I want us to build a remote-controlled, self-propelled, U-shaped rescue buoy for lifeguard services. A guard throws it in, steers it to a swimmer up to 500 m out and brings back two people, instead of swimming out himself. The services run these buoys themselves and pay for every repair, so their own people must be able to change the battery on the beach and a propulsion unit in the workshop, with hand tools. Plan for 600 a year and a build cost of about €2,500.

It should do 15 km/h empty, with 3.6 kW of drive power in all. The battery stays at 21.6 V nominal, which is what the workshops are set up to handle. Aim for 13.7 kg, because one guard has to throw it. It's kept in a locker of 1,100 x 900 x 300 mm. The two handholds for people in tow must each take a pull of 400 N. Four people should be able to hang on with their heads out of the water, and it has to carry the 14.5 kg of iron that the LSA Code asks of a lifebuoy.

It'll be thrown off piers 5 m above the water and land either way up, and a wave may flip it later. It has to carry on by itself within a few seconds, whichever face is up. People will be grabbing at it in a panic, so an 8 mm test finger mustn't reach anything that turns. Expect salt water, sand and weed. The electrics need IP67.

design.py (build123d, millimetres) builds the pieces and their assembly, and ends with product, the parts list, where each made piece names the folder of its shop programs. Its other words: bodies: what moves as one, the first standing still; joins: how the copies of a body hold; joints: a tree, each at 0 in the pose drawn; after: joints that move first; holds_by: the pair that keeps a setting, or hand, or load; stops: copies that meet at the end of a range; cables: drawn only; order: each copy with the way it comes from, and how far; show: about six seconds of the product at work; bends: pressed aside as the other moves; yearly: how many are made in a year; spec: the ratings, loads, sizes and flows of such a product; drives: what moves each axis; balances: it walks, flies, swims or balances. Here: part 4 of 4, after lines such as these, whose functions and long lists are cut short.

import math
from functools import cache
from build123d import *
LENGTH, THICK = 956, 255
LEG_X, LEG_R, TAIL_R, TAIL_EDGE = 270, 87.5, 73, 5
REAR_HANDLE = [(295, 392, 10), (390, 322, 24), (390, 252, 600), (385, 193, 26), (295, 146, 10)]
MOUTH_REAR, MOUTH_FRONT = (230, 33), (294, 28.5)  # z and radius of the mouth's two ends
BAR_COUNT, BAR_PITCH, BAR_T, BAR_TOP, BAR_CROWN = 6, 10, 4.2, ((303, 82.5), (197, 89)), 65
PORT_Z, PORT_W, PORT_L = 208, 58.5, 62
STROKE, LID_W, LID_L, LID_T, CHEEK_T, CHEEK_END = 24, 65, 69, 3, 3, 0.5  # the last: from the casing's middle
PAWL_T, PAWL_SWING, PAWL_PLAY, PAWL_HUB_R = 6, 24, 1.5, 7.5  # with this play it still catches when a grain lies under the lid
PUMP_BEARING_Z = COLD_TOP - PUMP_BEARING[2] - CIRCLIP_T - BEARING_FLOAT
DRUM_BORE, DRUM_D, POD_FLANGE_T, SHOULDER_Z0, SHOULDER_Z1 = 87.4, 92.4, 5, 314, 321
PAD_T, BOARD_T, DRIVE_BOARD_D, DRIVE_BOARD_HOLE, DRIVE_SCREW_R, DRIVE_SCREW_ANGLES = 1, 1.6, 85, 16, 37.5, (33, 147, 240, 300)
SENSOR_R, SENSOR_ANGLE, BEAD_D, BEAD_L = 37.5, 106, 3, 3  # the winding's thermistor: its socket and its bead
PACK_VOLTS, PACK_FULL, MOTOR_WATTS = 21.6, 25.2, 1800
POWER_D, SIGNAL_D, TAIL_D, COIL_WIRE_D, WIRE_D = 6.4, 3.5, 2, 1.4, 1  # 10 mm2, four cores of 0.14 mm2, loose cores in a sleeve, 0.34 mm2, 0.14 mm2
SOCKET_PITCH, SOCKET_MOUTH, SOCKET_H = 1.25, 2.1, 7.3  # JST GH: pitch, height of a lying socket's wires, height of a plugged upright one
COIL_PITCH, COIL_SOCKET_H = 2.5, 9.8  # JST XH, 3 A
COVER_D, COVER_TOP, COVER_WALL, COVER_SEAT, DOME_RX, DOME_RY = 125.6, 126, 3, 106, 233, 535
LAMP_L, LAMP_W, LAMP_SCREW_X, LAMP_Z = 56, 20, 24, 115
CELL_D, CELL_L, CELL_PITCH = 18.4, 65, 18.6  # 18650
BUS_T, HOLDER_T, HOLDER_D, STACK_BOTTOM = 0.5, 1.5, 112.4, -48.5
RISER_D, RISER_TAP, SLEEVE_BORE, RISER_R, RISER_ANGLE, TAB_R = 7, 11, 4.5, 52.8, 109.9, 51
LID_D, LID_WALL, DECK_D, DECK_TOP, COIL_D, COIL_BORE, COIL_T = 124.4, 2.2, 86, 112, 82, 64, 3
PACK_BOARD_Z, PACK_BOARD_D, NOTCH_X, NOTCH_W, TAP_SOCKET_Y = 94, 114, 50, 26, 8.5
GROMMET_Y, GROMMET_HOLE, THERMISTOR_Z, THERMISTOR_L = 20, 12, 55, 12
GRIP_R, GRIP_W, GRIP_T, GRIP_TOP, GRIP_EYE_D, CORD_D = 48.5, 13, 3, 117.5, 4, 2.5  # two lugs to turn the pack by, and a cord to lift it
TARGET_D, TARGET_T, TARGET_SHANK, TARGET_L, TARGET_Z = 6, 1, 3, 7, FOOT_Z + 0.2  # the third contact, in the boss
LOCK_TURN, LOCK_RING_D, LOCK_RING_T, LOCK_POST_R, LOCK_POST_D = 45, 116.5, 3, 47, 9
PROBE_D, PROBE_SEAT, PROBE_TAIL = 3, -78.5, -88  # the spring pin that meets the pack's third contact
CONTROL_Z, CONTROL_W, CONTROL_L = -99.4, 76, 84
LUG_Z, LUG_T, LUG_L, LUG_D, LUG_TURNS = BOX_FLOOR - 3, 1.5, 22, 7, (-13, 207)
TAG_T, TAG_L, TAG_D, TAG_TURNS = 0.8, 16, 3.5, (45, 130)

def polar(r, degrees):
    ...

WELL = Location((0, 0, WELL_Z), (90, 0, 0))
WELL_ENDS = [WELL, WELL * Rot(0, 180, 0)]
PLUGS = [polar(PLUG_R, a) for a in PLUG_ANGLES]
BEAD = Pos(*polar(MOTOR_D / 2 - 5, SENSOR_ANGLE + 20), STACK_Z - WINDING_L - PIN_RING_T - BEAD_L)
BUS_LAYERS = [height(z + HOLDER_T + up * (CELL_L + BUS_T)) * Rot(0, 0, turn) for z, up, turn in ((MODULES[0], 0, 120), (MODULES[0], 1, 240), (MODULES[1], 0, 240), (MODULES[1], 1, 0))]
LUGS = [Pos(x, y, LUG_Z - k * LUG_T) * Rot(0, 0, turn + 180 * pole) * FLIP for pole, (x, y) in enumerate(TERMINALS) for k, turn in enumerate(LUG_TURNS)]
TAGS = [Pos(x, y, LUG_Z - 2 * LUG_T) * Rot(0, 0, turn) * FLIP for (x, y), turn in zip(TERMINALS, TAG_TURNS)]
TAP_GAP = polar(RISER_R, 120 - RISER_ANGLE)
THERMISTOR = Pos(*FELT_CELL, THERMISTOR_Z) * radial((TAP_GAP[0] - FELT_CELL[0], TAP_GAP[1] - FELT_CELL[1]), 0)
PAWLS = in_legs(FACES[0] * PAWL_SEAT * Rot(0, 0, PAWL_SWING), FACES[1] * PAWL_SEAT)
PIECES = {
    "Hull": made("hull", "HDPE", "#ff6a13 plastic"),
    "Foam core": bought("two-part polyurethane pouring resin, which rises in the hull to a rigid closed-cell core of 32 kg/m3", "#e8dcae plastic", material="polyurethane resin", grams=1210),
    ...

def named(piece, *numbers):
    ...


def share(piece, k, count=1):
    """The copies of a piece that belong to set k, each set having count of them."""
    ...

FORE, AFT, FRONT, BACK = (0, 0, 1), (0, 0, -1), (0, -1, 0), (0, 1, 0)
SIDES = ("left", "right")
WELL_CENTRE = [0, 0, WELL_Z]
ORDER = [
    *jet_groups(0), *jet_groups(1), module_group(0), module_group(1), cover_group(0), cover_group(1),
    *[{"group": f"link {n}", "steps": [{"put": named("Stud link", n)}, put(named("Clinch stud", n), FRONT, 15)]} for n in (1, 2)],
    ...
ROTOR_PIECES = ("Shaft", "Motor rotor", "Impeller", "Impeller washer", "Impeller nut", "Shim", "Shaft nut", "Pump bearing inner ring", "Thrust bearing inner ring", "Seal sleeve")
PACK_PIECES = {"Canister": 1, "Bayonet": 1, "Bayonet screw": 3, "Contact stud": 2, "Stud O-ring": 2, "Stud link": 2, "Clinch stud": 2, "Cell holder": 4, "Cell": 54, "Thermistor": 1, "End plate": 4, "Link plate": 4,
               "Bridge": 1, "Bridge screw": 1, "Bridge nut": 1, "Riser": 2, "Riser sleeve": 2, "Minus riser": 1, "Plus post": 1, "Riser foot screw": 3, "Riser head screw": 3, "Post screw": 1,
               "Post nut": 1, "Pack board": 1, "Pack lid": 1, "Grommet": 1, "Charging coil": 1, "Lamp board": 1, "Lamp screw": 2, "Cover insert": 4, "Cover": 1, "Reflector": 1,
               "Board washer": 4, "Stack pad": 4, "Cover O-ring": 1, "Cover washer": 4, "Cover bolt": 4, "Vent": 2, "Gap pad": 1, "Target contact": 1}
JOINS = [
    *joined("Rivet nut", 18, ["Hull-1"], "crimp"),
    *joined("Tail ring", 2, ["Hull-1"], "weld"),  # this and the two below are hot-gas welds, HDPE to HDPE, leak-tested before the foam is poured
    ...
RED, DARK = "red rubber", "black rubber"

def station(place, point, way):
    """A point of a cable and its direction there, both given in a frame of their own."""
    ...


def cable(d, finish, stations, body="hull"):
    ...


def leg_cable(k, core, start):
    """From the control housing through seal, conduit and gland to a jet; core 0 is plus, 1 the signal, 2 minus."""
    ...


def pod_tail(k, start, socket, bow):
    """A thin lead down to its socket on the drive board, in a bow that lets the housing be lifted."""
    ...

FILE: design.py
def leg_cables(k):
    plus, minus = (station(WELL * LUGS[n], (LUG_L, 0, LUG_D / 2), (1, 0, 0)) for n in (1 - k, 2 + k))
    signal = station(WELL, ((2 * k - 1) * CONTROL_W / 2, 0, CONTROL_Z - BOARD_T - SOCKET_MOUTH), (2 * k - 1, 0, 0))
    tails = [pod_tail(k, (*PLUGS[1], SHOULDER_Z0), PLUGS[1], [((0, 27), 1, (1, -1, 0)), ((12, 24), 0, (1, 1, 0)), ((10, 35), 0, (-1, 1, 0))]),
             pod_tail(k, tuple(BEAD.position), polar(SENSOR_R, SENSOR_ANGLE), [((-5, 15), 0, (1, 1, 0)), ((-6, 27), 0, (-1, 2, 0))])]
    return [*[leg_cable(k, core, start) for core, start in enumerate((plus, signal, minus))], *tails]


def control_supply(core):
    """To the control board's socket; core 0 is plus, 1 the pack's third contact, 2 minus."""
    side, edge, under, mouth_z = core - 1, CONTROL_L / 2, CONTROL_Z + 2, CONTROL_Z - BOARD_T - SOCKET_MOUTH
    start = station(WELL * TAGS[core // 2], (TAG_L, 0, TAG_D / 2), (1, 0, 0)) if side else station(WELL, (0, 0, PROBE_TAIL), AFT)
    across = [station(WELL, (9 * side, 8, under), BACK)] * (core > 0)
    return cable(WIRE_D, (RED, "yellow rubber", DARK)[core], [start, *across, station(WELL, (9 * side, edge + 4, under + 2 - core), BACK),
                                                               station(WELL, (5 * side, edge + 9, CONTROL_Z), (-side, 0, -0.8)), station(WELL, (side * SOCKET_PITCH, edge + 3, mouth_z), FRONT),
                                                               station(WELL, (side * SOCKET_PITCH, edge, mouth_z), FRONT)])


def lamp_wire(k, pole):
    x, mouth_z = (pole - 0.5) * SOCKET_PITCH, LAMP_Z + BOARD_T + SOCKET_MOUTH
    pitch, foot = ((COIL_PITCH, PACK_BOARD_Z + COIL_SOCKET_H), (SOCKET_PITCH, SOCKET_H - CONTROL_Z))[k]
    points = [*[(((pole - 0.5) * pitch, GROMMET_Y, z), FORE) for z in (foot + BOARD_T, mouth_z - 5)], ((x, GROMMET_Y - 5, mouth_z), FRONT), ((x, LAMP_W / 2, mouth_z), FRONT)]
    return cable(WIRE_D, (RED, DARK)[pole], [station(WELL_ENDS[k], *one) for one in points], ("pack", "hull")[k])


def coil_wire(side):
    x, top = side * 1.5 * COIL_PITCH, DECK_TOP + COIL_T
    points = [((x, GROMMET_Y, PACK_BOARD_Z + BOARD_T + COIL_SOCKET_H), FORE), ((x, GROMMET_Y, top - 1.5), FORE), ((x, GROMMET_Y + 4.5, top + 3), BACK), ((x, COIL_BORE / 2 + 2, top), (0, 1, -0.5))]
    return cable(COIL_WIRE_D, "white rubber", [station(WELL, *one) for one in points], "pack")


def lifting_cord():
    """Knotted behind both eyes, it lies round the deck."""
    eyes = [[station(WELL, (side * x, side * GRIP_R, DECK_TOP), (side, 0, 0)) for x in (-GRIP_T, GRIP_T)] for side in (1, -1)]
    lying = [station(WELL * Rot(0, 0, angle), (DECK_D / 2 + 2, 0, COVER_SEAT + CORD_D / 2 + 0.3), FRONT) for angle in range(60, -61, -20)]
    return cable(CORD_D, "black fabric", [*eyes[0], *lying, *eyes[1]], "pack")


def tap_wire(y, z, *starts):
    """Up a gap beside the cells to the pack board."""
    x, mouth_z = NOTCH_X + 4, PACK_BOARD_Z + BOARD_T + SOCKET_MOUTH
    rises = sorted({min(z + 8, mouth_z - 4), mouth_z - 4})
    return cable(WIRE_D, "white rubber", [*starts, *[station(WELL, (x, y, rise), FORE) for rise in rises], station(WELL, (NOTCH_X, y, mouth_z), (-1, 0, 0))], "pack")


def balance_wire(y, layer):
    side, z = math.copysign(1, y), BUS_LAYERS[layer].position.Z + BUS_T / 2
    return tap_wire(y, z, station(WELL, (TAP_GAP[0] - RISER_D / 2 - 1.5, side * TAP_GAP[1], z), (1, 0, 0)))


def link_wire(y):
    """From the third contact, under the cells and up beside them."""
    under = STACK_BOTTOM - 3
    starts = [station(WELL, (0, 0, TARGET_Z + TARGET_L), FORE), station(WELL, (0, 0, under - 5), FORE), station(WELL, (6, -3, under), (1, -0.3, 0))]
    return tap_wire(y, under - 2, *starts, station(WELL, (NOTCH_X - 3, y, under), (1, 0, 0)))


def socket_pins(middle, count):
    return [middle + (n - (count - 1) / 2) * SOCKET_PITCH for n in range(count)]


CABLES = [
    *leg_cables(0), *leg_cables(1), *[control_supply(core) for core in range(3)], link_wire(socket_pins(-TAP_SOCKET_Y, 4)[0]),
    *[lamp_wire(k, pole) for k in (0, 1) for pole in (0, 1)], coil_wire(-1), coil_wire(1), lifting_cord(),
    *[balance_wire(y, layer) for y, layer in zip(socket_pins(-TAP_SOCKET_Y, 4)[1:] + socket_pins(TAP_SOCKET_Y, 4)[2:], (0, 1, 3, 2, 1))],
    *[tap_wire(y, THERMISTOR_Z + THERMISTOR_L, station(WELL * THERMISTOR, (CELL_D / 2 + 0.6, n - 0.5, THERMISTOR_L), FORE)) for n, y in enumerate(socket_pins(TAP_SOCKET_Y, 4)[:2])],
]


def pawls(front, back):
    """Both legs' pawls; that of the front face holds the casing at its stroke, that of the back face at 0."""
    return {f"{side} {face} pawl": angle for side in SIDES for face, angle in (("front", front), ("back", back))}


def pawl_joints(k):
    side = SIDES[k]
    front, back = ({"name": f"{side} {face} pawl", "type": "hinge", "on": "hull", "moves": f"{side} {face} pawl", "at": [round(v, 3) for v in place.position], "axis": [x, 0, 0], "holds_by": "load"}
                   for face, place, x in zip(("front", "back"), PAWLS[2 * k:], (-1, 1)))
    return [{**front, "range": [-PAWL_SWING, 0], "after": {back["name"]: PAWL_SWING, f"{side} inlet": STROKE}}, {**back, "range": [0, PAWL_SWING]}]


product = {
    "name": "Self-propelled U-shaped rescue buoy",
    "yearly": 600,
    "balances": True,
    "pieces": PIECES,
    "bodies": {
        "hull": ["Hull-1"],
        **{f"{side} rotor": [f"{piece}-{k + 1}" for piece in ROTOR_PIECES] + share("Circlip", k, 2) for k, side in enumerate(SIDES)},
        **{f"{side} casing": share("Casing half", k, 2) + share("Casing weight", k, 2) + share("Casing screw", k, 4) for k, side in enumerate(SIDES)},
        **{f"{side} {face} pawl": named("Pawl", 2 * k + n) + named("Pawl tooth", 2 * k + n) for k, side in enumerate(SIDES) for n, face in ((1, "front"), (2, "back"))},
        "pack": [copy for piece, count in PACK_PIECES.items() for copy in share(piece, 0, count)],
    },
    "joins": JOINS,
    "joints": [
        *[{"name": f"{side} impeller", "type": "hinge", "on": "hull", "moves": f"{side} rotor", "at": [x, 0, PUMP_BEARING_Z], "axis": list(FORE)} for side, x in zip(SIDES, (-LEG_X, LEG_X))],
        *[{"name": f"{side} inlet", "type": "slide", "on": "hull", "moves": f"{side} casing", "at": [x, 0, PORT_Z], "axis": list(FRONT), "range": [0, STROKE], "holds_by": "load",
           "after": {f"{side} back pawl": PAWL_SWING}} for side, x in zip(SIDES, (-LEG_X, LEG_X))],  # the casing falls by its weight: the lower inlet opens and the upper one shuts
        *pawl_joints(0), *pawl_joints(1),  # they fall by their weight too, and lock it there against the scoop's 32 N at 15 km/h
        {"name": "battery lock", "type": "hinge", "on": "hull", "moves": "pack", "at": WELL_CENTRE, "axis": list(FRONT), "range": [0, LOCK_TURN], "holds_by": ["Cover O-ring-1", "Hull-1"]},
    ],
    "stops": [
        *[{"joint": f"{side} inlet", "at": end, "between": [f"Casing half-{2 * k + n}", f"Seat gasket-{2 * k + n}"]} for k, side in enumerate(SIDES) for n, end in ((1, 0), (2, STROKE))],
        *[{"joint": f"{side} {face} pawl", "at": end, "between": [f"Pawl-{2 * k + n}", f"Pump chamber-{k + 1}"]} for k, side in enumerate(SIDES) for n, face, caught in ((1, "front", -PAWL_SWING), (2, "back", 0))
          for end in (caught, caught + PAWL_SWING)],
        *[{"joint": "battery lock", "at": end, "between": ["Bayonet-1", "Control housing-1"]} for end in (0, LOCK_TURN)],
    ],
    "bends": [[f"Contact leaf-{n}", f"Contact stud-{n}"] for n in (1, 2)],
    "drives": [{"joint": f"{side} impeller", "by": [f"Motor stator-{k + 1}", f"Motor rotor-{k + 1}"], "rated": 1.66, "peak": 2, "speed": 56400, "brake": False} for k, side in enumerate(SIDES)],
    # Rails
    #   21.6 V (25.2 full), 180 A: 6S9P cells, bus plates, plus post and minus riser, pack board (two 125 A fuses, shunt, solid-state disconnect), risers, studs, leaves, terminals.
    #     Full thrust, 2 x 90 N at 8400 rpm, takes 135 A at the 19.5 V to which the pack sags; 2 x 1800 W at 9400 rpm takes 160 A, from a full pack. The controller holds the sum to 180 A.
    #   21.6 V, 90 A to each drive board: a 10 mm2 pair from the terminals' lugs to the pod's plugs. 12 V, 50 mA for its gate drivers and 3.3 V for its processor are made there.
    #   21.6 V, 0.5 A to the control board: two wires from the ring terminals, a 1 A fuse. 3.3 V, 0.6 A from its step-down converter feeds radio and inertial sensor.
    #   3.3 V, 0.6 A from the pack board's step-down converter feeds its radio.
    #   25.2 V, 2 A of charge: coil, rectifier, a clamp that shorts the coil at 29 V, a charger that holds current and voltage, the monitor's high-side switch, a 3 A fuse.
    # Drivers and inputs
    #   Each motor: the six-MOSFET bridge of its drive board, 105 A at the peak torque, by three plug pins; sensorless, so no encoder, and no brake. Its thermistor has a socket there.
    #   Each drive board: throttle, enable and telemetry from the control board by a four-core lead. Its shunt, thermistor and leak pads are on the board.
    #   Pack to control board: one wire by the third contact. It carries the cells' state and the commands that the pack's radio hears; without it the disconnect stays open.
    #   Lamps, 60 mA from the battery rail: a MOSFET on the pack board and one on the control board, by two wires each.
    #   Cells: five balance wires and the thermistor's pair to the pack's monitor. Full thrust warms them by 6 K a minute, cruising by 0.5; at 60 C the drives are throttled back.
    #   After a flip the jets pause until the buoy has lost way and the casings have fallen. A jet whose current then shows air runs backward to flush its chamber, pauses and tries again.
    #   Stop: there is no button. A lost link, a stall or dry running that outlasts three tries drops the enable line; over-current or heat opens the pack's disconnect.
    "cables": CABLES,
    "order": ORDER,
    "show": [
        {"move": {"battery lock": LOCK_TURN}, "seconds": 0.5},
        {"move": {"battery lock": 0}, "seconds": 0.5},
        {"light": True, "seconds": 0.3},
        {"move": pawls(0, PAWL_SWING), "seconds": 0.15},
        {"move": {"left inlet": STROKE, "right inlet": STROKE}, "seconds": 0.35},
        {"move": pawls(-PAWL_SWING, PAWL_SWING), "seconds": 0.15},
        {"move": {"left impeller": 1080, "right impeller": 1080}, "seconds": 1.4, "steady": True},
        {"move": {"left impeller": 1800, "right impeller": 1200}, "seconds": 1, "steady": True},
        {"move": pawls(0, PAWL_SWING), "seconds": 0.15},
        {"move": {"left inlet": 0, "right inlet": 0}, "seconds": 0.35},
        {"move": pawls(0, 0), "seconds": 0.15},
        {"move": {"left impeller": 2520, "right impeller": 1920}, "seconds": 1, "steady": True},
    ],
    "spec": {
        "size": [780, THICK, LENGTH], "grams": 13700, "volts": PACK_VOLTS, "watts": 2 * MOTOR_WATTS, "ip": 67,
        # Bore is the narrowest gap, a slot of the grille; the slots of one inlet have 2400 mm2, the outlet 1250.
        "flows": [{"of": "water", "bar": 0.5, "in": [x, way * BAR_TOP[0][1], MOUTH_REAR[0]], "out": [x, 0, 5], "open": {f"{side} inlet": opened}, "shut": {f"{side} inlet": STROKE - opened}, "bore": 5}
                  for side, x in zip(SIDES, (-LEG_X, LEG_X)) for way, opened in ((-1, STROKE), (1, 0))],
        "loads": [{"on": "Hull-1", "newtons": 400, "way": list(AFT), "at": [x, 0, REAR_HANDLE[2][1]]} for x in (-REAR_HANDLE[2][0] + 9, REAR_HANDLE[2][0] - 9)],  # a casualty in tow
    },
}
